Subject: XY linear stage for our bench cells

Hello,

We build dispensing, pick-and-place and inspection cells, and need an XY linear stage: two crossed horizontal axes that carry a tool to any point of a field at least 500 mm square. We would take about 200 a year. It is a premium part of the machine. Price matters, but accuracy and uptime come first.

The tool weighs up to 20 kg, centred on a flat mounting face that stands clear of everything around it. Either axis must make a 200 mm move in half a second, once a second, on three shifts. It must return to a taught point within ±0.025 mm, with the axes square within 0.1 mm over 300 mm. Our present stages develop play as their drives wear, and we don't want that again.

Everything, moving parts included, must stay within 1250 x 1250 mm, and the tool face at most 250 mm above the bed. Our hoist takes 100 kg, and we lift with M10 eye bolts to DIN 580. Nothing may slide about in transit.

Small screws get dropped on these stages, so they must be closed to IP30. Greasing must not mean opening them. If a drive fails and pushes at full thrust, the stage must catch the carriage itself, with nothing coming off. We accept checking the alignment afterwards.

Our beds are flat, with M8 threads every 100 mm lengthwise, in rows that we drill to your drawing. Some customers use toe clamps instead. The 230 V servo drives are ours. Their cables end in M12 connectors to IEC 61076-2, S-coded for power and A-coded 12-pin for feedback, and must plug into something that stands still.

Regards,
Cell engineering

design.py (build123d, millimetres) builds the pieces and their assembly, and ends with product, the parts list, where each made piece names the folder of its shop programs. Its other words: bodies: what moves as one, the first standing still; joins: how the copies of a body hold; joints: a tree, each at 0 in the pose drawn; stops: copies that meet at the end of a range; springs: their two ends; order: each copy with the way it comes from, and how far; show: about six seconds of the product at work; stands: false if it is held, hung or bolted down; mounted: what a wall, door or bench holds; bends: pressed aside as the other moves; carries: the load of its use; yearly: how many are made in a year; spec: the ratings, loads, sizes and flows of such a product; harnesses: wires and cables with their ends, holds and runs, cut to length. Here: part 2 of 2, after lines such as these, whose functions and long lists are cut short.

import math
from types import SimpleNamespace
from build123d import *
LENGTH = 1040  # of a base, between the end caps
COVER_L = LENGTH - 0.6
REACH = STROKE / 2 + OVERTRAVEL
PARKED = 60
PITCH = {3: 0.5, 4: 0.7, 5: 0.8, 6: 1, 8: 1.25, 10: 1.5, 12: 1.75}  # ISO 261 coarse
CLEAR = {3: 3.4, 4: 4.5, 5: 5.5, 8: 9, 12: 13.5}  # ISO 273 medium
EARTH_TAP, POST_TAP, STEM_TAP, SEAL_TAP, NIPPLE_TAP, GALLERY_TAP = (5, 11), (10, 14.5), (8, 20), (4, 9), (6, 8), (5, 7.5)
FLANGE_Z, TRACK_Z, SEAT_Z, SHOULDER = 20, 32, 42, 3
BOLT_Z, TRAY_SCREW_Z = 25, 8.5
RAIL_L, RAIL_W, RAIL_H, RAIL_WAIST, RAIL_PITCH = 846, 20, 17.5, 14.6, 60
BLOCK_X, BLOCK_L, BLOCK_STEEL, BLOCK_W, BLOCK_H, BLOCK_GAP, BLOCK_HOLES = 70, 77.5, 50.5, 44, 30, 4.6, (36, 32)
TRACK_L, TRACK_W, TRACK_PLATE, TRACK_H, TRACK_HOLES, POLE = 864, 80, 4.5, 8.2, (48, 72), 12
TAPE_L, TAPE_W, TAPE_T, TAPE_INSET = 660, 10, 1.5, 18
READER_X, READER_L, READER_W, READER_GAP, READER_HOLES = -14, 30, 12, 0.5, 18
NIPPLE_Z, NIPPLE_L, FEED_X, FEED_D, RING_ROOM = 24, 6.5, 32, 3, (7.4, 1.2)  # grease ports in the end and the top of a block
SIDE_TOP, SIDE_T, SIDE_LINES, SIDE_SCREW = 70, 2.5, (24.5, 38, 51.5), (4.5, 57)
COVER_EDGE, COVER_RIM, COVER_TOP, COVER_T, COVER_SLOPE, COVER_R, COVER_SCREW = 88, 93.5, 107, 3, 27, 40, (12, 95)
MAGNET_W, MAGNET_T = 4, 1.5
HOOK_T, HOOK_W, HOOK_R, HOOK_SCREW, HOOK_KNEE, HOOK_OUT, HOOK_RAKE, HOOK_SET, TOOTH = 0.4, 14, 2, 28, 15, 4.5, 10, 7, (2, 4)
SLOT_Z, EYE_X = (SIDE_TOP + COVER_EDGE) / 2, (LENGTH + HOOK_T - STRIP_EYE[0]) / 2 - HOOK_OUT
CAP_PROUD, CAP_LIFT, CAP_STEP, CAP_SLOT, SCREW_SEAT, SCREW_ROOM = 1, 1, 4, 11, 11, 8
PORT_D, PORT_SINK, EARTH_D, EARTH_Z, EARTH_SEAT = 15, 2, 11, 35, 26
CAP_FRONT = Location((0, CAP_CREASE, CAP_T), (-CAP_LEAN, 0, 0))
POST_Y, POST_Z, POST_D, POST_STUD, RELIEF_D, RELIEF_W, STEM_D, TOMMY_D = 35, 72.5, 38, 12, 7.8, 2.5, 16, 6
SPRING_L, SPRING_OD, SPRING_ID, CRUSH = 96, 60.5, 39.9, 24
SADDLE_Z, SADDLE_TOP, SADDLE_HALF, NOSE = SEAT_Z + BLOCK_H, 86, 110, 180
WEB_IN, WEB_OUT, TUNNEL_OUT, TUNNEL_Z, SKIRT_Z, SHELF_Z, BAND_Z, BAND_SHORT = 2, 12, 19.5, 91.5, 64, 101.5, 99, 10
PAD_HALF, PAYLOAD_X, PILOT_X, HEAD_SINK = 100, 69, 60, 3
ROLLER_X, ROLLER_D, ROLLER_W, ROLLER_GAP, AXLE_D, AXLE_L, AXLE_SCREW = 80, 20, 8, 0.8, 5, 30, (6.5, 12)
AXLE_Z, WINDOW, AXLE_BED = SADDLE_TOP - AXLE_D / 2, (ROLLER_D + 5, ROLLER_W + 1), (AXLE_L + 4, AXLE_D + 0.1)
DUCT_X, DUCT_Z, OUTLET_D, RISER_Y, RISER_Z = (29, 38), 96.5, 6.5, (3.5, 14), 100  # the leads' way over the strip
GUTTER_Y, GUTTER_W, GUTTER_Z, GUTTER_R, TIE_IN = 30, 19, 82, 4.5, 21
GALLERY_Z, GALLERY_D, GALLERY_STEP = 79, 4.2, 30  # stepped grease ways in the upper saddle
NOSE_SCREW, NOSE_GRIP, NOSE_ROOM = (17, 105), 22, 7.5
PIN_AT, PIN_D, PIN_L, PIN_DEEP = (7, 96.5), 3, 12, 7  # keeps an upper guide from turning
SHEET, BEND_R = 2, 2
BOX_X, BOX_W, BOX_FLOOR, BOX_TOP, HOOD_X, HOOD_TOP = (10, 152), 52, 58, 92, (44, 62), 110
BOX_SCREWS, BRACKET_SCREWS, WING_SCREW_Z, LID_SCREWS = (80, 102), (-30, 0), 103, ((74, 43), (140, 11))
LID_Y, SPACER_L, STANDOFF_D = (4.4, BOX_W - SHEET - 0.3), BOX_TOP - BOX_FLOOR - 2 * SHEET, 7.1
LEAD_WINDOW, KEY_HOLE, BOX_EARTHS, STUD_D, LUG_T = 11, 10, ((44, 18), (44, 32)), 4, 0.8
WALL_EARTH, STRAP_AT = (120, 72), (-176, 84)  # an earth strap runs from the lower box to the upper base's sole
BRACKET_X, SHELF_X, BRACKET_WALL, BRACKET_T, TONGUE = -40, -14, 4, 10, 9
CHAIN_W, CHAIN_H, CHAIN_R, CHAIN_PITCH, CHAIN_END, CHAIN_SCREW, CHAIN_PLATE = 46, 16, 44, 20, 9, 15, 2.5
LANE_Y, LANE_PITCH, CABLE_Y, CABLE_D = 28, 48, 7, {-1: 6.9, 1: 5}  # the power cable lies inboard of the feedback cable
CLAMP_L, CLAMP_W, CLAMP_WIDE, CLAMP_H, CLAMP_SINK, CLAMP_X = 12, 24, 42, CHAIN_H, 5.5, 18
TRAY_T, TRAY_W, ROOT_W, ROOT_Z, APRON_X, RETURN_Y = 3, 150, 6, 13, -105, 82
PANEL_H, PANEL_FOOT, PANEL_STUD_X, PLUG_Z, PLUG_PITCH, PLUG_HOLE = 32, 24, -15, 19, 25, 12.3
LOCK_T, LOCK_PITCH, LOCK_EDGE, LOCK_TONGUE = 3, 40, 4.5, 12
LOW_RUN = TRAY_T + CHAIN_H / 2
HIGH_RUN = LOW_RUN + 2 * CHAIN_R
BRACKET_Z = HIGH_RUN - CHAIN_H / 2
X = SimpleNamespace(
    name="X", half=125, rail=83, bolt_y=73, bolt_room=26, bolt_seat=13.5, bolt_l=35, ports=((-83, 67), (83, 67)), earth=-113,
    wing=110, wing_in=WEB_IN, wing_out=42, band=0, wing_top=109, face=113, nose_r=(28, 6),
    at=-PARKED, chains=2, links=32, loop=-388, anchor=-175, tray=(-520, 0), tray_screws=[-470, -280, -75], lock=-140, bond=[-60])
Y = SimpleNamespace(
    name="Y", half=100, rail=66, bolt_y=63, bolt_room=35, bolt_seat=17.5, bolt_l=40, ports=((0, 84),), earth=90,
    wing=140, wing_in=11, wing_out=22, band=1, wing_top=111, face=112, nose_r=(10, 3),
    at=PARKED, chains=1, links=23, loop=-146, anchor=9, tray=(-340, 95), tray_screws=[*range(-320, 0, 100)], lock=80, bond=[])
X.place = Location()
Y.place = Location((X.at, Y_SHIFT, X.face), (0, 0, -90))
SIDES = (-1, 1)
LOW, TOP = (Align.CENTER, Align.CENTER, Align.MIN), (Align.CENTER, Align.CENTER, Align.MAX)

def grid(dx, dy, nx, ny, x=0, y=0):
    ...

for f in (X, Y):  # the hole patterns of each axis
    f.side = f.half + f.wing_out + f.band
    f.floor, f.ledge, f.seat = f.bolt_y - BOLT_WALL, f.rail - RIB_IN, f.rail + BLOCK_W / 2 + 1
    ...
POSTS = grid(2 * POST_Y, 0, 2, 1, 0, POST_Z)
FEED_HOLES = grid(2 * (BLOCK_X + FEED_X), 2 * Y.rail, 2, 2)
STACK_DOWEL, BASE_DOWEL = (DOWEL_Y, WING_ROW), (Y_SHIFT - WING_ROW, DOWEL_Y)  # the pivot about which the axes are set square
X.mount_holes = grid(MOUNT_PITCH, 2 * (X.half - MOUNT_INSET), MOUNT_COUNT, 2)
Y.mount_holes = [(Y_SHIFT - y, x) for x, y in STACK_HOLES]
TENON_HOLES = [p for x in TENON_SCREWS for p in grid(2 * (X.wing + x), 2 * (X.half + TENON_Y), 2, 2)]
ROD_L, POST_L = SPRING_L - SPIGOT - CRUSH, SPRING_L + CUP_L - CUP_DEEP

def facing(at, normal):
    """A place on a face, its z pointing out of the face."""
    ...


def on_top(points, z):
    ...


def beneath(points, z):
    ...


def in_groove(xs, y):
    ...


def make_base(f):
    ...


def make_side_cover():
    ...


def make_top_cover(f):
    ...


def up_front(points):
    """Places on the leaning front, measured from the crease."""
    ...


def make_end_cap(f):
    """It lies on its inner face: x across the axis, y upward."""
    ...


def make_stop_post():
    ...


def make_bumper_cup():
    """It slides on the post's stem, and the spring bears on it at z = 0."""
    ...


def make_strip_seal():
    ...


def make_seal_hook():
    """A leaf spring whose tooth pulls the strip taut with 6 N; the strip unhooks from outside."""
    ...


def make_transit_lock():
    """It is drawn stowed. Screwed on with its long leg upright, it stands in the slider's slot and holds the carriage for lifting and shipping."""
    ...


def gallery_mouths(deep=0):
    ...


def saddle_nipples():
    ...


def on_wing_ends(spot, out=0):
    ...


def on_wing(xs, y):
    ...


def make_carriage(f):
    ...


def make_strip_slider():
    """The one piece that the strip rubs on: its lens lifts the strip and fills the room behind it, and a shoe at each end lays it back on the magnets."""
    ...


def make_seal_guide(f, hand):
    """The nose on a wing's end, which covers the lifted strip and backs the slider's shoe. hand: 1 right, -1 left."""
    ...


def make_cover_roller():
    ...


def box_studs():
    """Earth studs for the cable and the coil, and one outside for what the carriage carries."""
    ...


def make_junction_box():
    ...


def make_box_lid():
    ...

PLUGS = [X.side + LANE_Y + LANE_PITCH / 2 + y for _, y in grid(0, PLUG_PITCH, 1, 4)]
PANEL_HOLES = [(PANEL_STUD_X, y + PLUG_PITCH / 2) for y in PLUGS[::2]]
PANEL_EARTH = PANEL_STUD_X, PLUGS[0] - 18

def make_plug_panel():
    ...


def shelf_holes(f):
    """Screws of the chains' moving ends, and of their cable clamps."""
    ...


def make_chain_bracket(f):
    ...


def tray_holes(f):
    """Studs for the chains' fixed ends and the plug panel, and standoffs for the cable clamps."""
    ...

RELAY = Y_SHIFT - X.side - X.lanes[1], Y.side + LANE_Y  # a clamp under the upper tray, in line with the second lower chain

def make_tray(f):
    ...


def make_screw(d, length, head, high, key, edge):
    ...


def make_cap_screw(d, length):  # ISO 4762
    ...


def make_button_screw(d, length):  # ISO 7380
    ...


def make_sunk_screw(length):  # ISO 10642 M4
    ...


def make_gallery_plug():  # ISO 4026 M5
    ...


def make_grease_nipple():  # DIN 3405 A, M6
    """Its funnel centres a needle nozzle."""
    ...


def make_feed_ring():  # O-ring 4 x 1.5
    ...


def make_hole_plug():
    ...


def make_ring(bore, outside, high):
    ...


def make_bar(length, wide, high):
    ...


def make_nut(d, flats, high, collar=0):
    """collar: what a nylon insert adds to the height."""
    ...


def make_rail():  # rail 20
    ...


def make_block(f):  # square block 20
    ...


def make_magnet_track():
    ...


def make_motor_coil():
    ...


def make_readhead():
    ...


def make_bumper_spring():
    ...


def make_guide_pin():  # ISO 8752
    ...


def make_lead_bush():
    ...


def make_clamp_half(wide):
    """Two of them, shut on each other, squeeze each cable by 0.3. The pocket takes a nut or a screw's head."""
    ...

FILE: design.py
def make_panel_plug(pin, *rings):  # IEC 61076-2
    """M12 male, moulded on its cable; it bears on the panel's back at z = 0. rings: (radius, pins)."""
    with BuildPart() as plug:
        Cylinder(8, 28, align=TOP)
        Cylinder(6, 18, align=LOW)
        with Locations((0, 0, 18)):
            Hole(4.1, 9)
        for ring in rings:
            with Locations((0, 0, 9)), PolarLocations(*ring):
                Cylinder(pin / 2, 7, align=LOW)
    return plug.part


def make_chain(f, moving):
    """The cable chain, as its lower run with the fixed end, or its loop and upper run with the moving end."""
    mid, start, parting = LOW_RUN + CHAIN_R, f.at + CHAIN_END, LOW_RUN + CHAIN_H
    runs = ((LOW_RUN, f.anchor), (HIGH_RUN, start))
    links = [Pos(x, 0, z) for z, end in runs for x in range(f.loop + CHAIN_PITCH // 2, end - 20, CHAIN_PITCH)]
    bend = round(math.pi * CHAIN_R / CHAIN_PITCH)
    links += [Pos(f.loop, 0, mid) * Rot(0, -180 * (k + 0.5) / bend, 0) * Pos(0, 0, CHAIN_R) for k in range(bend)]
    with BuildPart() as chain:
        for high, wide, mode in ((CHAIN_H, CHAIN_W, Mode.ADD), (CHAIN_H - 4, CHAIN_W - 8, Mode.SUBTRACT)):
            with BuildSketch(Plane.XZ):
                with BuildLine():
                    Line((f.anchor, LOW_RUN), (f.loop, LOW_RUN))
                    ThreePointArc((f.loop, LOW_RUN), (f.loop - CHAIN_R, mid), (f.loop, HIGH_RUN))
                    Line((f.loop, HIGH_RUN), (start, HIGH_RUN))
                trace(line_width=high)
            extrude(amount=wide / 2, both=True, mode=mode)
        with Locations(*links):  # windows between the cross bars
            Box(0.45 * CHAIN_PITCH, CHAIN_W - 8, CHAIN_H + 4, mode=Mode.SUBTRACT)
        with Locations(*[link * Pos(0, s * CHAIN_W / 2, 0) for link in links for s in SIDES]):  # joints of the side plates
            Box(0.6, 1, CHAIN_H + 4, mode=Mode.SUBTRACT)
        z, end = runs[moving]
        sole, holes = z - CHAIN_H / 2, grid(0, 2 * CHAIN_SCREW, 1, 2, end - 15)
        with Locations((end - 15, 0, sole)):  # end bracket, open on top
            Box(14, CHAIN_W - 6, CHAIN_H, align=LOW, mode=Mode.SUBTRACT)
            Box(14, CHAIN_W, CHAIN_PLATE + 1.5 * moving, align=LOW)
        with Locations(*on_top(holes, sole)):
            Cylinder(CLEAR[4] / 2, CHAIN_H, align=LOW, mode=Mode.SUBTRACT)
        if moving:
            with BuildSketch(Plane.XY.offset(sole + CHAIN_PLATE)):  # pockets for the nuts
                with Locations(*holes):
                    RegularPolygon(3.6, 6, major_radius=False)
            extrude(amount=1.5, mode=Mode.SUBTRACT)
        split(bisect_by=Plane.XY.offset(parting if moving else parting - 0.5), keep=Keep.TOP if moving else Keep.BOTTOM)
    return chain.part


# ---- where the copies go

def clamp_seats(points, z):
    """In all but an axis's first clamp the cables have changed sides."""
    return [Location((x, y, z), 180 * (k > 0)) for k, (x, y) in enumerate(points)]


def clamp_places(name, seats, sunk):
    return {f"{name} bed": seats, f"{name} cap": [seat * Pos(0, 0, CLAMP_H) * Rot(0, 180, 0) for seat in seats],
            f"{name} {sunk}": [seat * Pos(0, 0, CLAMP_H - CLAMP_SINK) for seat in seats]}


def fixed_places(f):
    """Copies that stand still on an axis."""
    caps = [Rot(0, 0, turn) * Plane.YZ.offset(LENGTH / 2).location for turn in (0, 180)]
    inside = [cap * Rot(180, 0, 0) for cap in caps]
    bolts = [cap * Pos(s * f.bolt_y, BOLT_Z, f.bolt_seat) for cap in caps for s in SIDES]
    posts = [cap * Pos(y, -z) for cap in inside for y, z in POSTS]
    sides = [Rot(0, 0, turn) * Pos(0, f.half) for turn in (0, 180)]
    hooks = [cap * Location((s * f.half, -SLOT_Z, 0), 180 * (s < 0)) for cap in inside for s in SIDES]
    earth = caps[f is X] * Pos(f.earth, EARTH_Z, EARTH_SEAT)
    flip, (studs, clamps) = Rot(0, 180 * (f is Y), 0), tray_holes(f)
    seats = clamp_seats(clamps, TRAY_T) + [Location((*RELAY, 0), (180, 0, -90))] * (f is Y)
    plugs = [facing((-SHEET, y, PLUG_Z), (1, 0, 0)) for y in PLUGS if f is X]
    return {
        f"{f.name} base": [Pos()], f"{f.name} top cover": [Pos()], f"{f.name} end cap": caps, f"{f.name} tray": [Pos()],
        "Rail": [Pos(0, s * f.rail, SEAT_Z) for s in SIDES], "Rail screw": on_top(f.rail_holes, SEAT_Z + RAIL_H - 8.5),
        "Magnet track": [Pos(0, 0, TRACK_Z)], "Track screw": on_top(f.track_holes, TRACK_Z + TRACK_PLATE),
        "Encoder tape": [Pos(READER_X, f.rail - TAPE_INSET, SEAT_Z)], "Side cover": sides,
        "Edge magnet": [side * Pos(0, -MAGNET_T / 2, z) for z in (SIDE_TOP - MAGNET_W, COVER_EDGE) for side in sides],
        "Strip seal": [Pos(0, 0, SLOT_Z) * Rot(turn, 0, 0) * Pos(0, f.half) * flip for turn in (0, 180)],
        "Seal hook": hooks, "Seal screw": [hook * Pos(-HOOK_SCREW, 0, HOOK_T) for hook in hooks],
        "Stop post": posts, "Bumper spring": posts, "Bumper cup": [post * Pos(0, 0, SPRING_L) for post in posts],
        "Bumper washer": [post * Pos(0, 0, POST_L) for post in posts], "Bumper screw": [post * Pos(0, 0, POST_L + 2) for post in posts],
        f"{f.name} cap bolt": [bolt * Pos(0, 0, 2.5) for bolt in bolts], "Cap washer": bolts,
        "Cover screw": [cap * p for cap in caps for p in on_top(f.side_screws + f.cover_screws, SCREW_SEAT)],
        "Port plug": [cap * CAP_FRONT * p for cap in caps for p in on_top(up_front(f.ports), -PORT_SINK)],
        "Earth washer": [earth], "Earth screw": [earth * Pos(0, 0, 1)],
        "Tray screw": in_groove(f.tray_screws, f.half + ROOT_W), "Bond screw": in_groove(f.bond, f.half + ROOT_W + LUG_T),
        "Transit lock": [Location((f.lock, f.half + ROOT_W + LOCK_T, TRAY_SCREW_Z), (90, 0, 0))], "Lock screw": in_groove(f.lock_screws, f.half + ROOT_W + LOCK_T),
        f"{f.name} chain run": [Pos(0, f.side + y) for y in f.lanes], "Tray stud": on_top(studs, 0),
        "Tray nut": [Pos(x, y, TRAY_T + (SHEET if (x, y) in PANEL_HOLES else CHAIN_PLATE)) for x, y in studs],
        **clamp_places("Tray clamp", seats, "screw"), "Clamp standoff": [seat * Pos(0, 0, -TRAY_T) for seat in seats],
        "Plug panel": [Pos()] * (f is X), "Panel earth stud": on_top([PANEL_EARTH], TRAY_T) * (f is X),
        "Panel earth nut": on_top([PANEL_EARTH], TRAY_T + SHEET + LUG_T) * (f is X),
        "Power plug": plugs[::3], "Feedback plug": plugs[1:3], "Plug nut": [plug * Pos(0, 0, SHEET) for plug in plugs],
        "Stack washer": on_top(Y.mount_holes, FLANGE_Z) * (f is Y), "Stack screw": on_top(Y.mount_holes, FLANGE_Z + 1.6) * (f is Y),
        "Strap screw": beneath([STRAP_AT], -LUG_T) * (f is Y),
    }


def moving_places(f):
    """Copies that ride on an axis's carriage, about its middle."""
    turns, wing, (chain, clamps) = [Rot(0, 0, 0), Rot(0, 0, 180)], Pos(0, f.side), shelf_holes(f)
    axles = [Location((s * ROLLER_X, 0, AXLE_Z), (90, 0, 0)) for s in SIDES]
    blocks, studs = [Location((x, y, SEAT_Z), 180 * (x < 0)) for x, y in f.blocks], [wing * p for p in box_studs()]
    return {
        f"{f.name} carriage": [Pos()], f"{f.name} block": blocks, "Block screw": on_top(f.block_holes, SADDLE_TOP - HEAD_SINK),
        "Grease nipple": [block * facing((BLOCK_L / 2, 0, NIPPLE_Z), (1, 0, 0)) for block in blocks] if f is X else saddle_nipples(),
        "Gallery plug": gallery_mouths(GALLERY_STEP) * (f is Y), "Feed ring": on_top(FEED_HOLES, SADDLE_Z - RING_ROOM[1] / 2) * (f is Y),
        "Strip slider": [turn * Pos(0, f.half) for turn in turns], "Slider screw": beneath(f.slider_holes, SKIRT_Z),
        "Motor coil": [Pos(0, 0, SADDLE_Z)], "Coil screw": on_top(f.coil_holes, SADDLE_TOP),
        "Readhead": [Pos(READER_X, f.rail - TAPE_INSET, SADDLE_Z)], "Readhead screw": on_top(f.reader_holes, SADDLE_TOP),
        "Cover roller": axles, "Roller axle": [axle * Pos(0, 0, -AXLE_L / 2) for axle in axles],
        "Axle washer": on_top(f.axle_holes, SADDLE_TOP), "Axle screw": on_top(f.axle_holes, SADDLE_TOP + 1),
        f"{f.name} right seal guide": [turn * Pos(f.wing, f.half) for turn in turns],
        f"{f.name} left seal guide": [turn * Pos(f.wing, -f.half) for turn in turns],
        f"{f.name} guide screw": beneath(TENON_HOLES, SKIRT_Z) if f is X else on_wing_ends(NOSE_SCREW, NOSE_GRIP),
        "Guide pin": on_wing_ends(PIN_AT, PIN_L / 2) * (f is Y), "Lead bush": [facing((x, f.side, DUCT_Z), (0, 1, 0)) for x in DUCT_X],
        "Junction box": [wing], "Box lid": [wing], f"{f.name} chain bracket": [wing],
        "Lid standoff": [wing * p for p in on_top(LID_SCREWS, BOX_FLOOR + SHEET)], "Hole plug": [wing * p for p in beneath(clamps[:1], BOX_FLOOR)],
        "Lid screw": [wing * p for p in on_top(LID_SCREWS, BOX_TOP) + beneath(LID_SCREWS, BOX_FLOOR)],
        "Box earth stud": studs, "Box earth nut": [stud * Pos(0, 0, SHEET + LUG_T) for stud in studs],
        "Box screw": on_wing(BOX_SCREWS, f.side + SHEET), "Bracket screw": on_wing(BRACKET_SCREWS, f.side + BRACKET_WALL),
        f"{f.name} chain loop": [Pos(-f.at, f.side + y) for y in f.lanes], "Chain screw": [wing * p for p in beneath(chain, BRACKET_Z - BRACKET_T)],
        "Chain nut": [wing * p for p in on_top(chain, BRACKET_Z + CHAIN_PLATE)],
        **clamp_places("Bracket clamp", [wing * p for p in clamp_seats(clamps, BRACKET_Z)], "nut"),
        "Bracket clamp screw": [wing * p for p in beneath(clamps, BRACKET_Z - BRACKET_T)],
        "Stack dowel": [Pos(*STACK_DOWEL, f.face - 10)] * (f is X),
    }


PLACES = {}
for f in (X, Y):
    f.names, f.fixed, f.moving = {}, [], []
    for body, origin, places in ((f.fixed, f.place, fixed_places(f)), (f.moving, f.place * Pos(f.at, 0), moving_places(f))):
        for name, spots in places.items():
            known = PLACES.setdefault(name, [])
            f.names[name.removeprefix(f.name + " ")] = names = [f"{name}-{len(known) + k + 1}" for k in range(len(spots))]
            body += names
            known += [origin * spot for spot in spots]


def copies(name, piece):
    return [place * piece for place in PLACES[name]]


if __name__ == "__main__":
    assembly = Compound(children=[
        *copies("X base", make_base(X)),  # X base
        *copies("Y base", make_base(Y)),  # Y base
        *copies("X top cover", make_top_cover(X)),  # X top cover
        *copies("Y top cover", make_top_cover(Y)),  # Y top cover
        *copies("Side cover", make_side_cover()),  # Side cover
        *copies("X end cap", make_end_cap(X)),  # X end cap
        *copies("Y end cap", make_end_cap(Y)),  # Y end cap
        *copies("Stop post", make_stop_post()),  # Stop post
        *copies("Bumper cup", make_bumper_cup()),  # Bumper cup
        *copies("Strip seal", make_strip_seal()),  # Strip seal
        *copies("Seal hook", make_seal_hook()),  # Seal hook
        *copies("Strip slider", make_strip_slider()),  # Strip slider
        *copies("Transit lock", make_transit_lock()),  # Transit lock
        *copies("X carriage", make_carriage(X)),  # X carriage
        *copies("Y carriage", make_carriage(Y)),  # Y carriage
        *copies("X right seal guide", make_seal_guide(X, 1)),  # X right seal guide
        *copies("X left seal guide", make_seal_guide(X, -1)),  # X left seal guide
        *copies("Y right seal guide", make_seal_guide(Y, 1)),  # Y right seal guide
        *copies("Y left seal guide", make_seal_guide(Y, -1)),  # Y left seal guide
        *copies("Cover roller", make_cover_roller()),  # Cover roller
        *copies("Junction box", make_junction_box()),  # Junction box
        *copies("Box lid", make_box_lid()),  # Box lid
        *copies("X chain bracket", make_chain_bracket(X)),  # X chain bracket
        *copies("Y chain bracket", make_chain_bracket(Y)),  # Y chain bracket
        *copies("X tray", make_tray(X)),  # X tray
        *copies("Y tray", make_tray(Y)),  # Y tray
        *copies("Plug panel", make_plug_panel()),  # Plug panel
        *copies("Rail", make_rail()),  # Rail
        *copies("X block", make_block(X)),  # X block
        *copies("Y block", make_block(Y)),  # Y block
        *copies("Grease nipple", make_grease_nipple()),  # Grease nipple
        *copies("Feed ring", make_feed_ring()),  # Feed ring
        *copies("Gallery plug", make_gallery_plug()),  # Gallery plug
        *copies("Magnet track", make_magnet_track()),  # Magnet track
        *copies("Motor coil", make_motor_coil()),  # Motor coil
        *copies("Encoder tape", make_bar(TAPE_L, TAPE_W, TAPE_T)),  # Encoder tape
        *copies("Readhead", make_readhead()),  # Readhead
        *copies("Edge magnet", make_bar(COVER_L, MAGNET_T, MAGNET_W)),  # Edge magnet
        *copies("Bumper spring", make_bumper_spring()),  # Bumper spring
        *copies("Lead bush", make_lead_bush()),  # Lead bush
        *copies("Hole plug", make_hole_plug()),  # Hole plug
        *copies("Port plug", make_screw(10, 10, PORT_D - 1, PORT_SINK, 5, 0.5)),  # Port plug
        *copies("X chain run", make_chain(X, False)),  # X chain run
        *copies("X chain loop", make_chain(X, True)),  # X chain loop
        *copies("Y chain run", make_chain(Y, False)),  # Y chain run
        *copies("Y chain loop", make_chain(Y, True)),  # Y chain loop
        *copies("Tray clamp bed", make_clamp_half(CLAMP_W)),  # Tray clamp bed
        *copies("Tray clamp cap", make_clamp_half(CLAMP_W)),  # Tray clamp cap
        *copies("Bracket clamp bed", make_clamp_half(CLAMP_WIDE)),  # Bracket clamp bed
        *copies("Bracket clamp cap", make_clamp_half(CLAMP_WIDE)),  # Bracket clamp cap
        *copies("Power plug", make_panel_plug(1.5, (2.5, 4))),  # Power plug
        *copies("Feedback plug", make_panel_plug(0.6, (2.9, 9), (1.1, 3))),  # Feedback plug
        *copies("Plug nut", make_nut(12, 18, 6)),  # Plug nut
        *copies("Tray nut", make_nut(4, 7, 3.2, 1.8)),  # Tray nut
        *copies("Chain nut", make_nut(4, 7, 3.2, 1.8)),  # Chain nut
        *copies("Bracket clamp nut", make_nut(4, 7, 3.2)),  # Bracket clamp nut
        *copies("Panel earth nut", make_nut(4, 7, 3.2, 1.8)),  # Panel earth nut
        *copies("Box earth nut", make_nut(4, 7, 3.2, 1.8)),  # Box earth nut
        *copies("Roller axle", make_ring(0, AXLE_D, AXLE_L)),  # Roller axle
        *copies("Stack dowel", make_ring(0, 6, 20)),  # Stack dowel
        *copies("Guide pin", make_guide_pin()),  # Guide pin
        *copies("Tray stud", make_ring(0, STUD_D, 12)),  # Tray stud
        *copies("Panel earth stud", make_ring(0, STUD_D, 10)),  # Panel earth stud
        *copies("Box earth stud", make_ring(0, STUD_D, 10)),  # Box earth stud
        *copies("Lid standoff", make_nut(4, 7, SPACER_L)),  # Lid standoff
        *copies("Clamp standoff", make_ring(4, STANDOFF_D, 8)),  # Clamp standoff
        *copies("Cap washer", make_ring(13, 24, 2.5)),  # Cap washer
        *copies("Earth washer", make_ring(5.3, 10, 1)),  # Earth washer
        *copies("Bumper washer", make_ring(8.4, 24, 2)),  # Bumper washer
        *copies("Stack washer", make_ring(8.4, 15, 1.6)),  # Stack washer
        *copies("Axle washer", make_ring(4.3, 12, 1)),  # Axle washer
        *copies("X cap bolt", make_cap_screw(12, X.bolt_l)),  # X cap bolt
        *copies("Y cap bolt", make_cap_screw(12, Y.bolt_l)),  # Y cap bolt
        *copies("Stack screw", make_cap_screw(8, 35)),  # Stack screw
        *copies("Bumper screw", make_cap_screw(8, 20)),  # Bumper screw
        *copies("Rail screw", make_cap_screw(5, 20)),  # Rail screw
        *copies("Block screw", make_cap_screw(5, 16)),  # Block screw
        *copies("Coil screw", make_cap_screw(5, 20)),  # Coil screw
        *copies("Cover screw", make_cap_screw(4, 20)),  # Cover screw
        *copies("Y guide screw", make_cap_screw(4, 30)),  # Y guide screw
        *copies("Tray screw", make_cap_screw(4, 20)),  # Tray screw
        *copies("Bond screw", make_cap_screw(4, 20)),  # Bond screw
        *copies("Chain screw", make_cap_screw(4, 20)),  # Chain screw
        *copies("Tray clamp screw", make_cap_screw(4, 12)),  # Tray clamp screw
        *copies("Bracket clamp screw", make_cap_screw(4, 25)),  # Bracket clamp screw
        *copies("Lock screw", make_cap_screw(4, 25)),  # Lock screw
        *copies("Readhead screw", make_cap_screw(3, 20)),  # Readhead screw
        *copies("Track screw", make_button_screw(5, 12)),  # Track screw
        *copies("Earth screw", make_button_screw(5, 10)),  # Earth screw
        *copies("X guide screw", make_button_screw(4, 16)),  # X guide screw
        *copies("Slider screw", make_button_screw(4, 16)),  # Slider screw
        *copies("Seal screw", make_button_screw(4, 8)),  # Seal screw
        *copies("Strap screw", make_button_screw(4, 8)),  # Strap screw
        *copies("Lid screw", make_button_screw(4, 8)),  # Lid screw
        *copies("Box screw", make_button_screw(4, 8)),  # Box screw
        *copies("Axle screw", make_button_screw(4, 8)),  # Axle screw
        *copies("Bracket screw", make_sunk_screw(10)),  # Bracket screw
    ])


def world(f, x, y, z, moving=False):
    return list((f.place * Pos(x + f.at * moving, y, z)).position)


def way(f, x, y, z):
    return [round(v, 6) for v in Vector(x, y, z).rotate(Axis.Z, f.place.orientation.Z)]


def female(d, points, z, deep):
    return [{"male": False, "d": d, "pitch": PITCH[d], "from": [x, y, z], "to": [x, y, z - deep]} for x, y in points]


def male(d, pitch, z0, z1):
    return [{"male": True, "d": d, "pitch": pitch, "from": [0, 0, z0], "to": [0, 0, z1]}]


def made(material, finish, *names, **more):
    return {name: {"folder": name.lower().replace(" ", "_"), "material": material, "finish": finish, **more} for name in names}


def unit(name, material, finish, grams, **more):
    return {"bought": name, "material": material, "finish": finish, "grams": grams, **more}


def steps(f):
    """How an axis goes together, in three stages: the axis itself, its chains, and what closes over the cables.
    The last two are done from below and from the side, so that the lower chains and cables can be changed under the upper axis."""
    def put(names, *direction, travel=130):
        return {"put": names, "from": way(f, *direction), "travel": travel}

    n, up, down, rear = f.names, (0, 0, 1), (0, 0, -1), (0, 1, 0)

    def at_ends(name, sign=1, travel=60):  # the first half of the copies is at +x, or at -x if sign is -1
        half = len(n[name]) // 2
        return [put(n[name][:half], sign, 0, 0, travel=travel), put(n[name][half:], -sign, 0, 0, travel=travel)]

    def group(name, *inner):
        return {"group": f"{f.name} {name}", "steps": list(inner)}

    def built(name):
        return [f"@{f.name} {name}"]

    def pair(name, k):
        return n[name][2 * k:2 * k + 2]

    def on_tray(name):  # the one under the upper tray goes on from below
        return [put(names, *side, travel=25) for names, side in ((n[name][:3], up), (n[name][3:], down)) if names]

    def on_shelf(names, k):  # through the open box, or beside it
        return {"put": names, "path": [[0, 0, 4], way(f, 0, 60, 0) if k else way(f, 130, 0, 0)]}

    right, left, ends, lanes = n["right seal guide"], n["left seal guide"], (1, -1), range(f.chains)
    standoffs, studs, nuts = n["Clamp standoff"], n["Box earth stud"], n["Box earth nut"]
    axis = [
        *([put(n[name], *up) for name in ("base", "Stack washer", "Stack screw")] + [put(n["Strap screw"], *down, travel=25)] if f is Y else [{"put": n["base"]}]),
        put(n["Rail"], *up), put(n["Rail screw"], *up), put(n["Magnet track"], *up), put(n["Track screw"], *up), put(n["Encoder tape"], *up),
        group("carriage", {"put": n["carriage"]}, *[put([bush], *rear, travel=20) for bush in n["Lead bush"]],
              *([put(n["Gallery plug"], *rear, travel=25), put(n["Feed ring"], *down)] if f is Y else []),
              put(n["Motor coil"] + n["Readhead"], *down), put(n["Coil screw"] + n["Readhead screw"], *up), put(n["block"], *down), put(n["Block screw"], *up),
              *at_ends("Grease nipple", -1), put(n["Strip slider"], *down), put(n["Slider screw"], *down),
              *[step for k in (0, 1) for step in (
                  group(f"roller {k + 1}", {"put": [n["Roller axle"][k]]}, put([n["Cover roller"][k]], *rear, travel=40)), put(built(f"roller {k + 1}"), *up))],
              put(n["Axle washer"], *up), put(n["Axle screw"], *up), *(at_ends("Guide pin", -1) if f is Y else []),
              put([right[0], left[0]], 1, 0, 0), put([right[1], left[1]], -1, 0, 0),
              *([put(n["guide screw"], *down), put(n["Stack dowel"], *up)] if f is X else at_ends("guide screw", -1))),
        put(built("carriage"), f.at / PARKED, 0, 0, travel=LENGTH / 2 + NOSE),  # along the rails, which bear the magnets' pull
        *[step for k, s in enumerate(ends) for step in (
            group(f"side {k + 1}", {"put": [n["Side cover"][k]]}, put([n["Edge magnet"][k]], 0, s, 0, travel=20)), put(built(f"side {k + 1}"), 1, 0, 0, travel=LENGTH + 50))],
        *[step for k, s in enumerate(ends) for step in (
            group(f"cap {k + 1}", {"put": [n["end cap"][k]]},
                  *[put(pair(name, k), -s, 0, 0) for name in ("Stop post", "Bumper spring", "Bumper cup", "Bumper washer", "Bumper screw", "Seal hook", "Seal screw")]),
            put(built(f"cap {k + 1}"), s, 0, 0, travel=150))],
        *at_ends("Cap washer"), *at_ends("cap bolt"),
        *[put(n["Port plug"][k * len(f.ports):][:len(f.ports)], s * CAP_FRONT.z_axis.direction.Z, 0, CAP_FRONT.z_axis.direction.Y, travel=60) for k, s in enumerate(ends)],
        put(n["Earth washer"], f.at / PARKED, 0, 0), put(n["Earth screw"], f.at / PARKED, 0, 0),
        group("cover", {"put": n["top cover"]}, put([n["Edge magnet"][2]], *rear, travel=20), put([n["Edge magnet"][3]], 0, -1, 0, travel=20)),
        put(built("cover"), *up), *at_ends("Cover screw"), {"put": n["Strip seal"], "in_place": "threaded"},
        group("tray", {"put": n["tray"]}, put(n["Tray stud"] + standoffs[:3], *down, travel=20), *([put(standoffs[3:], *up, travel=20)] if f is Y else [
            group("panel", {"put": n["Plug panel"]}, put(n["Panel earth stud"], *down, travel=20)), put(built("panel"), *up),
            put(n["Tray nut"][-2:] + n["Panel earth nut"], *up)])),
        put(built("tray"), *rear), put(n["Transit lock"], *rear, travel=25), put(n["Tray screw"] + n["Bond screw"] + n["Lock screw"], *rear, travel=30),
        *([{"put": n["Power plug"] + n["Feedback plug"], "path": [[-25, 0, 0], [0, 0, 130]]}, put(n["Plug nut"], 1, 0, 0, travel=30)] if f is X else []),
        group("box", {"put": n["Junction box"]}, put(studs[:2], *down), put(studs[2:], 0, -1, 0, travel=20)),
        put(built("box") + n["chain bracket"], *rear), put(n["Box screw"] + n["Bracket screw"], *rear, travel=12),
        put(nuts[:2], *up), put(nuts[2:], *rear, travel=20)]
    chains = [
        put(n["chain run"], *up, travel=40), put(n["Tray nut"][:2 * f.chains], *up, travel=40),
        *[step for k in lanes for step in (
            group(f"chain {k + 1}", {"put": [n["chain loop"][k]]}, put(pair("Chain nut", k), *up, travel=25)), put(built(f"chain {k + 1}"), *rear))],
        put(n["Chain screw"], *down, travel=25), *on_tray("Tray clamp bed"), *[on_shelf([n["Bracket clamp bed"][k]], k) for k in lanes]]
    closing = [
        *on_tray("Tray clamp cap"), *on_tray("Tray clamp screw"),
        *[step for k in lanes for step in (
            group(f"clamp {k + 1}", {"put": [n["Bracket clamp cap"][k]]}, put([n["Bracket clamp nut"][k]], *up, travel=25)), on_shelf(built(f"clamp {k + 1}"), k))],
        put(n["Bracket clamp screw"], *down, travel=50), put(n["Hole plug"], *down, travel=20),
        group("lid", {"put": n["Box lid"]}, put(n["Lid standoff"], *down, travel=40), put(pair("Lid screw", 0), *up)),
        put(built("lid"), 1, 0, 0, travel=150), put(pair("Lid screw", 1), *down, travel=20)]
    return axis, chains, closing


def joins(f):
    n = f.names
    pressed = {"Junction box": ("Box earth stud",), "tray": ("Tray stud", "Clamp standoff"),
               "Plug panel": ("Panel earth stud",), "carriage": ("Stack dowel", "Guide pin", "Lead bush")}
    return [[n["Encoder tape"][0], n["base"][0], "glue"], [n["Hole plug"][0], n["Junction box"][0], "snap"],
            *[[magnet, cover, "glue"] for magnet, cover in zip(n["Edge magnet"], n["Side cover"] + 2 * n["top cover"])],
            *[[strip, magnet, "magnet"] for strip, magnet in zip(2 * n["Strip seal"], n["Edge magnet"])],
            *[[copy, n[seat][0], "press"] for seat, names in pressed.items() for name in names for copy in n[name]]]


def bumpers(f, on):
    """Each cup is a body that slides toward its end cap."""
    n, places = f.names, [(s, s * side * POST_Y) for s in (1, -1) for side in SIDES]
    return [SimpleNamespace(name=f"{f.name} bumper {k + 1}", on=on, cup=n["Bumper cup"][k], post=n["Stop post"][k], washer=n["Bumper washer"][k],
                            spring=n["Bumper spring"][k], axis=way(f, s, 0, 0), foot=world(f, s * LENGTH / 2, y, POST_Z),
                            seat=world(f, s * (LENGTH / 2 - SPRING_L), y, POST_Z)) for k, (s, y) in enumerate(places)]


# Core sizes and colours to IEC 60204-1: green and yellow are kept for the earth.
PHASES, EARTH = [("U", "brown", 3.4), ("V", "black", 3.4), ("W", "grey", 3.4)], [("PE", "green-yellow", 0)]
COUNTS = [("5V", "red", 0.1), ("0V", "blue", 0.1), ("A+", "white-red", 0.02), ("A-", "white-blue", 0.02), ("B+", "white", 0.02), ("B-", "brown", 0.02)]
SENSORS = [("S1", "grey", 0.01), ("S2", "pink", 0.01), ("S3", "violet", 0.01), ("T1", "black", 0.01), ("T2", "orange", 0.01)]  # Hall signals, thermistor
# The power cable bends on 6.4 diameters in the chains: it is of the TPE-sheathed kind that is made for 5.
# Each screen runs from its panel plug's shell over a pin of the plug pair to the copper braid round the leads, and ends on coil or readhead.
POWER_SCREEN, SIGNAL_SCREEN = [("power screen", "white", 0)], [("signal screen", "white", 0)]
JUNCTION_X, JUNCTION_Z, WALL_LANE = {-1: 110, 1: 105}, {-1: 66, 1: 71}, {-1: 6, 1: 11}  # the plug pairs on the junction box's floor


def harnesses(f):
    """Leads from coil and readhead to the junction box, and from there a power cable (s = -1) and a feedback cable (s = 1) through the chains."""
    n, after = f.names, Y.names["Bracket clamp bed"][0]
    ride = lambda *p: world(f, *p, True)
    net = lambda name: name if name == "PE" else f"{f.name} {name}"

    def lead(copy, *at, out, pitch=1):
        return {"on": n[copy][0], "by": "lead", "at": ride(*at), "out": way(f, *out), "row": way(f, out[2], out[0], 0), "pitch": pitch}

    def plug(s, sign, **more):
        return {"on": n["Junction box"][0], "by": f"Micro-Fit 2x{3 if s < 0 else 6}", "at": ride(JUNCTION_X[s], f.side + LANE_Y + s * CABLE_Y, JUNCTION_Z[s]),
                "out": way(f, sign, 0, 0), "row": [0, 0, 1], "after": after, **more}

    def gutter(s):
        return {"tie": n["carriage"][0], "at": ride(DUCT_X[s < 0], f.half - TIE_IN, GUTTER_Z - 3), "along": way(f, 0, 1, 0)}

    def braid(*via, **more):
        return {"via": list(via), "cover": "grey braid", **more}

    def duct(s):  # up the riser, over the strip, along the box's wall and round to the plug
        x, y, lane, z = DUCT_X[s < 0], f.half + (RISER_Y[0] + WEB_OUT) / 2, f.side + WALL_LANE[s], JUNCTION_Z[s]
        r = (f.side + LANE_Y + s * CABLE_Y - lane) / 2
        turn = [ride(JUNCTION_X[s] + 16 + r * math.sin(k * math.pi / 4), lane + r - r * math.cos(k * math.pi / 4), z) for k in range(5)]
        rise = [ride(*p) for p in [(x, y - 5, GUTTER_Z - 4), (x, y, GUTTER_Z + 1), (x, y, DUCT_Z - 5), (x, y + 5, DUCT_Z), (x, lane - 4, DUCT_Z),
                                   (x + 3, lane + 0.5, DUCT_Z - 3), (x + DUCT_Z - z, lane, z)]]
        return [braid(*via, dressed=True) for via in ([["gutter", 0, *rise, "fork"], ["fork", 0, *turn, "plug"]] if s < 0 else [["gutter", 0, *rise, *turn, "plug"]])]

    def lug(copy, at, out, row):
        return {"on": copy, "by": "ring M4", "at": at, "out": way(f, *out), "row": way(f, *row), "after": copy.replace("stud", "nut")}

    def bond(name, after, length, start, end):
        return {"name": name, "after": after, "ends": {"stud": start, "base": end}, "runs": [["stud", length, "base"]],
                "wires": [["PE", "stud.1", "base.1", "1.5 mm2 green-yellow"]]}

    def cable(s, use, kind, cores):
        def clamp(g, name, k, side, x, y):
            moving = name == "Bracket clamp"
            z = (BRACKET_Z if moving else TRAY_T) + CLAMP_H / 2
            return {"by": g.names[name + " cap"][k], "at": world(g, x, g.side + y + side * CABLE_Y, z, moving), "along": way(g, -1, 0, 0), "after": g.names[name + " screw"][k]}

        def chain(g, k, side):
            x = g.anchor + CLAMP_X - CHAIN_END
            holds.update({f"{g.name} top": clamp(g, "Bracket clamp", k, side, CLAMP_X, g.lanes[k]), f"{g.name} foot": clamp(g, "Tray clamp", k, side, x, g.lanes[k])})
            return {"via": [f"{g.name} top", round(g.at + CLAMP_X + x - 2 * g.loop + math.pi * CHAIN_R), f"{g.name} foot"], "chain": True}

        holds, k = {}, int(f is Y)
        runs = [["box", 92 - 4 * s, f"{f.name} top"], chain(f, 0, s)]
        if f is Y:
            foot = Y.anchor + CLAMP_X - CHAIN_END
            holds["turn"] = clamp(Y, "Tray clamp", 1, -s, foot, LANE_Y + RETURN_Y)
            holds["apron"] = clamp(Y, "Tray clamp", 2, -s, APRON_X + CLAMP_L, LANE_Y + RETURN_Y)
            holds["relay"] = {"by": n["Tray clamp cap"][3], "at": world(Y, RELAY[0] + s * CABLE_Y, RELAY[1], -CLAMP_H / 2), "along": [-1, 0, 0], "after": n["Tray clamp screw"][3]}
            r, x = RETURN_Y / 2 - s * CABLE_Y, foot + CLAMP_L
            turn = [world(Y, x + r * math.sin(a), Y.side + LANE_Y + RETURN_Y / 2 - r * math.cos(a), TRAY_T + CLAMP_H / 2) for a in (math.pi / 4, math.pi / 2, 3 * math.pi / 4)]
            runs += [["Y foot", round(math.pi * r + 2 * CLAMP_L), *turn, "turn", foot - APRON_X - CLAMP_L + 1, "apron", 150 - 10 * s,
                      "relay", RELAY[1] - CLAMP_X + 1, "X top"], chain(X, 1, -s)]
        end = X.names[f"{use.title()} plug"][k]
        at = [-SHEET - 28, PLUGS[3 - (s > 0) if k else s > 0], PLUG_Z]
        return {"name": f"{f.name} {use} cable", "after": after, "holds": holds, "runs": runs + [["X foot", 140, "panel"]],
                "ends": {"box": plug(s, -1, mates=f"{f.name} {use} lead.plug"), "panel": {"on": end, "by": "mould", "at": at, "out": [-1, 0, 0]}},
                "cables": [{"kind": kind, "d": CABLE_D[s], "from": "box", "to": "panel",
                            "cores": [[net(name), str(pin), "shell" if "screen" in name else str(pin), colour, amps] for pin, (name, colour, amps) in enumerate(cores, 1)]}]}

    def wires(end, cores, size, first=1, start=1):
        return [[net(name), f"{end}.{start + k}", f"plug.{first + k}", f"{size} {colour}", amps] for k, (name, colour, amps) in enumerate(cores)]

    exit_y, studs, core = GUTTER_Y + 5, n["Box earth stud"], "0.75 mm2 PTFE 600 V"
    to_gutter = f.half - TIE_IN - exit_y + 5
    # A power plug's earth pin is bonded to its shell, and so to the panel.
    bonds = [] if f is Y else [
        bond("Frame earth", n["Bond screw"][0], 45, lug(n["Panel earth stud"][0], [*PANEL_EARTH, TRAY_T + SHEET], (0, -1, 0), (0, 0, 1)),
             lug(n["Bond screw"][0], [f.bond[0], f.half + ROOT_W, TRAY_SCREW_Z], (1, 0, 0), (0, 1, 0))),
        bond("Upper frame earth", n["Box earth nut"][2], 45, lug(studs[2], ride(WALL_EARTH[0], f.side + BOX_W, WALL_EARTH[1]), (0, 0, 1), (0, 1, 0)),
             lug(Y.names["Strap screw"][0], world(Y, *STRAP_AT, 0), (1, 0, 0), (0, 0, -1)))]
    return [
        *bonds,
        {"name": f"{f.name} power lead", "after": n["Coil screw"][-1],
         "runs": [braid("coil", to_gutter, "gutter"), *duct(-1), ["fork", 50, "earth1"], ["fork", 57, "earth2"]],
         "holds": {"gutter": gutter(-1), "fork": {"at": ride(JUNCTION_X[-1] - 12, f.side + WALL_LANE[-1], JUNCTION_Z[-1]), "along": way(f, 1, 0, 0)}},
         "ends": {"coil": lead("Motor coil", DUCT_X[1], exit_y, SADDLE_Z, out=(0, 0, 1), pitch=1.7), "plug": plug(-1, 1, fitted_in_place=True),
                  **{f"earth{k + 1}": lug(studs[k], ride(x, f.side + y, BOX_FLOOR + SHEET), (1, 0, 0), (0, 0, 1)) for k, (x, y) in enumerate(BOX_EARTHS)}},
         "wires": wires("coil", PHASES, core) + wires("coil", POWER_SCREEN, "AWG24 PTFE 600 V", 5, 5)
                  + [["PE", start, end, f"{core} green-yellow", 0] for start, end in (("plug.4", "earth1.1"), ("coil.4", "earth2.1"))]},
        {"name": f"{f.name} feedback lead", "after": n["Coil screw"][-1], "holds": {"gutter": gutter(1)},
         "runs": [braid("hall", to_gutter, "gutter"), braid("head", f.half - f.rail + 20, "gutter"), *duct(1)],
         "ends": {"hall": lead("Motor coil", DUCT_X[0], exit_y, SADDLE_Z, out=(0, 0, 1)), "plug": plug(1, 1, fitted_in_place=True),
                  "head": lead("Readhead", READER_X + READER_L / 2, f.rail - TAPE_INSET, SADDLE_Z - 6, out=(1, 0, 0))},
         "wires": wires("head", COUNTS, "AWG28 PTFE") + wires("head", SIGNAL_SCREEN, "AWG28 PTFE", 12, 7)
                  + wires("hall", COUNTS[:2], "AWG28 PTFE") + wires("hall", SENSORS, "AWG28 PTFE", 7, 3)},
        cable(-1, "power", "4x0.75 screened chain cable 600 V", PHASES + EARTH + POWER_SCREEN),
        cable(1, "feedback", "6x2x0.14 screened chain cable", COUNTS + SENSORS + SIGNAL_SCREEN)]


PAYLOAD = 250  # newtons
BUMPERS = bumpers(X, "frame") + bumpers(Y, "X slide")
CUPS = [b.cup for b in BUMPERS]
GUIDE = f"profile rail 20 with square blocks, {RAIL_L} long, 17.8 kN"
MOTOR = "linear motor 230 V 315 N, peak 680 N, 3.4 A, with Hall sensors and thermistor, coil 195 x 77, track 864"
ENCODER = "magnetic linear encoder 5 V, 5 micron, incremental"
CHAIN = "drag chain 12 x 38 inside, R 44, pitch 20, with end brackets, "
END_PORT = {"male": False, "d": 6, "pitch": 1, "from": [BLOCK_L / 2, 0, NIPPLE_Z], "to": [BLOCK_L / 2 - NIPPLE_TAP[1], 0, NIPPLE_Z]}
# Every screw and post that has no lock nut goes in with medium thread locker, the earth screws apart.
STANDARD = {
    **{f"{f.name} cap bolt": f"ISO4762 M12x{f.bolt_l}" for f in (X, Y)}, "Stack screw": "ISO4762 M8x35", "Bumper screw": "ISO4762 M8x20",
    "Rail screw": "ISO4762 M5x20", "Block screw": "ISO4762 M5x16", "Coil screw": "ISO4762 M5x20", "Y guide screw": "ISO4762 M4x30",
    **dict.fromkeys(("Cover screw", "Tray screw", "Bond screw", "Chain screw"), "ISO4762 M4x20"), **dict.fromkeys(("Bracket clamp screw", "Lock screw"), "ISO4762 M4x25"),
    "Tray clamp screw": "ISO4762 M4x12", "Readhead screw": "ISO4762 M3x20", "Bracket screw": "ISO10642 M4x10",
    "Track screw": "ISO7380 M5x12", "Earth screw": "ISO7380 M5x10", "Gallery plug": "ISO4026 M5x6", "Feed ring": "ORING 4x1.5",
    **dict.fromkeys(("Box screw", "Lid screw", "Axle screw", "Seal screw", "Strap screw"), "ISO7380 M4x8"), **dict.fromkeys(("X guide screw", "Slider screw"), "ISO7380 M4x16"),
    **dict.fromkeys(("Tray nut", "Chain nut", "Panel earth nut", "Box earth nut"), "ISO10511 M4"), "Plug nut": "ISO4035 M12x1",
    "Tray stud": "STUD M4x12", "Panel earth stud": "STUD M4x10", "Box earth stud": "STUD M4x10", "Bracket clamp nut": "ISO4032 M4", "Clamp standoff": "STANDOFF M4x8",
    "Roller axle": f"ISO2338 {AXLE_D}x{AXLE_L}", "Stack dowel": "ISO2338 6x20", "Cap washer": "ISO7089 M12", "Earth washer": "ISO7089 M5"}
PLATED = ("X cap bolt", "Cover screw", "Earth screw", "Bond screw", "Strap screw", "Y guide screw", "Lid screw", "Box screw")

product = {
    "name": "XY linear motor stage",
    "yearly": 200,

    "pieces": {
        **made("aluminium 6063-T6", "aluminium", "X base", "Y base", "X top cover", "Y top cover", "Side cover", "X carriage", "Y carriage", "X tray", "Y tray"),
        **made("aluminium 6061-T6", "black paint", "X end cap", "Y end cap", threads=female(POST_TAP[0], POSTS, POST_TAP[1], POST_TAP[1])),
        **made("aluminium 6061-T6", "aluminium", "Stop post", threads=male(POST_TAP[0], PITCH[POST_TAP[0]], -RELIEF_W, -POST_STUD)),
        **made("aluminium 6061-T6", "aluminium", "X right seal guide", "X left seal guide", "Y right seal guide", "Y left seal guide",
               "X chain bracket", "Y chain bracket", "Bumper cup"),
        **made("stainless spring steel 301", "blackened steel", "Strip seal", "Seal hook", flexible=True),
        **made("acetal (POM)", "black plastic", "Cover roller", "Strip slider"),
        **made("aluminium 5052-H32", "aluminium", "Junction box", "Box lid"),
        **made("steel DC01", "zinc steel", "Plug panel", "Transit lock"),
        "Rail": unit(GUIDE, "bearing steel", "ground steel", 1870),
        **{f"{f.name} block": unit(GUIDE, "bearing steel", "ground steel", 300, threads=female(5, grid(*BLOCK_HOLES, 2, 2), BLOCK_H, 6) + [END_PORT] * (f is X)) for f in (X, Y)},
        "Grease nipple": unit("funnel grease nipple M6, DIN 3405 A", "mild steel", "zinc steel", 2, threads=male(6, 1, 0, -NIPPLE_L)),
        "Magnet track": unit(MOTOR, "steel and NdFeB magnet", "nickel", 3500),
        "Motor coil": unit(MOTOR, "steel, copper and epoxy", "black plastic", 2050, threads=female(5, X.coil_holes, 0, 7.5)),
        "Encoder tape": unit(ENCODER, "magnetic rubber on steel", "black rubber", 45),
        "Readhead": unit(ENCODER, "aluminium", "black paint", 25, threads=female(3, grid(READER_HOLES, 0, 2, 1), 0, 8)),
        "Edge magnet": unit("flexible ferrite magnet strip 4 x 1.5, self-adhesive", "ferrite magnet", "dark grey plastic", 23),
        "Bumper spring": unit("die spring heavy duty, hole 63, rod 38, 102 long, 438 N/mm", "spring steel", "red paint", 750),
        "Bumper washer": unit("large washer ISO7093 M8, 24 x 2", "mild steel", "zinc steel", 6.2),
        "Stack washer": unit("small washer ISO7092 M8, 15 x 1.6, 300 HV", "steel", "zinc steel", 1.5),
        "Lid standoff": unit("hexagon spacer M4 x 30, tapped through", "brass", "nickel", 8, threads=female(4, [(0, 0)], SPACER_L, SPACER_L)),
        "Hole plug": unit("hole plug 10 mm, flat head 13, panel 0.8 to 3.2", "pa66", "black plastic", 0.5),
        "Axle washer": unit("large washer ISO7093 M4, 12 x 1", "mild steel", "zinc steel", 0.8),
        "Guide pin": unit("slotted spring pin ISO 8752 3 x 12, heavy duty, 6.32 kN", "spring steel", "blackened steel", 0.4),
        "Lead bush": unit("push-in grommet for a 6.5 mm hole, bore 5.3, ribbed", "TPE", "black rubber", 0.2),
        "Port plug": unit("blanking plug M10 x 1.5, nylon, hexagon socket", "PA6", "black plastic", 1, threads=male(10, 1.5, 0, -10)),
        **{f"{f.name} chain {part}": unit(f"{CHAIN}{f.links} links", "pa6 glass filled", "black plastic", grams)
           for f in (X, Y) for part, grams in (("run", 75), ("loop", 130))},
        **{f"{place} clamp {half}": unit(f"twin cable clamp for 7 and 5 mm, {wide} wide, polyamide, in two halves", "PA6", "black plastic", grams)
           for place, wide, grams in (("Tray", CLAMP_W, 2), ("Bracket", CLAMP_WIDE, 4)) for half in ("bed", "cap")},
        "Power plug": unit("M12 S-coded panel plug, 3 + PE, 630 V 12 A, rear mount", "brass", "nickel", 25, threads=male(12, 1, 0, 18)),
        "Feedback plug": unit("M12 A-coded panel plug, 12 pins, 30 V 1.5 A, rear mount", "brass", "nickel", 25, threads=male(12, 1, 0, 18)),
        **{name: {"bought": size, **({"finish": "zinc steel"} if name in PLATED else {})} for name, size in STANDARD.items()}},
    "bodies": {"frame": [c for c in X.fixed if c not in CUPS], "X slide": [c for c in X.moving + Y.fixed if c not in CUPS], "Y slide": Y.moving,
               **{b.name: [b.cup] for b in BUMPERS}},
    "joins": joins(X) + joins(Y),
    # The carriages' ranges end at the preloaded cups, which the motors cannot move; only a crash goes on into the springs
    "joints": [{"name": f.name, "type": "slide", "on": on, "moves": f"{f.name} slide", "at": world(f, 0, 0, SADDLE_Z, True), "axis": way(f, 1, 0, 0),
                "range": [-REACH - f.at, REACH - f.at]} for f, on in ((X, "frame"), (Y, "X slide"))]
              + [{"name": b.name, "type": "slide", "on": b.on, "moves": b.name, "at": b.seat, "axis": b.axis, "range": [0, CRUSH]} for b in BUMPERS],
    "stops": [{"joint": f.name, "at": s * REACH - f.at, "between": [f.names["carriage"][0], f.names["Bumper cup"][1 - s]]} for f in (X, Y) for s in SIDES]
             + [{"joint": b.name, "at": at, "between": [b.cup, stop]} for b in BUMPERS for at, stop in ((0, b.washer), (CRUSH, b.post))],
    "springs": [{"copy": b.spring, "from": [b.on, b.foot], "to": [b.name, b.seat]} for b in BUMPERS],
    "bends": [[f.names["Strip seal"][k], other] for f in (X, Y) for k in (0, 1)
              for other in (f.names["Strip slider"][k], f.names["carriage"][0], f.names["right seal guide"][k], f.names["left seal guide"][1 - k])],
    "harnesses": harnesses(X) + harnesses(Y),
    "order": [step for lower, upper in zip(steps(X), steps(Y)) for step in lower + upper],
    "show": [{"move": {"X": 330}, "seconds": 1.2}, {"move": {"Y": -260}, "seconds": 1}, {"move": {"X": -120, "Y": 210}, "seconds": 1.8},
             {"move": {"X": 160, "Y": -120}, "seconds": 1.2}, {"move": {"X": 0, "Y": 0}, "seconds": 0.8}],
    "stands": False, "mounted": ["X base-1"],  # bolted to a flat bed, on which the lower tray lies too
    "carries": [{"on": ["Y carriage-1"], "newtons": PAYLOAD}],
    # The servo drives, outside the product, fuse the supply and trip on the thermistors; watts and newtons are peaks.
    "spec": {"volts": 230, "watts": 2400, "ip": 30, "size": [1098, 1104, 225], "grams": 83000,
             "work": [{"drive": f.name, "by": "motor", "out": f.name, "travel": 2 * REACH, "newtons": 601, "rated": 680} for f in (X, Y)],
             "loads": [{"on": "Y carriage-1", "newtons": PAYLOAD, "way": [0, 0, -1]}],
             "mates": [["X base-1", "slot I8"], ["Y base-1", "slot I8"], ["X base-1", "rail bed 20"], ["Y base-1", "rail bed 20"],
                       ["X carriage-1", "square block 20 table"], ["Y carriage-1", "square block 20 table"], ["Feedback plug-1", "M12 male"]]},
}
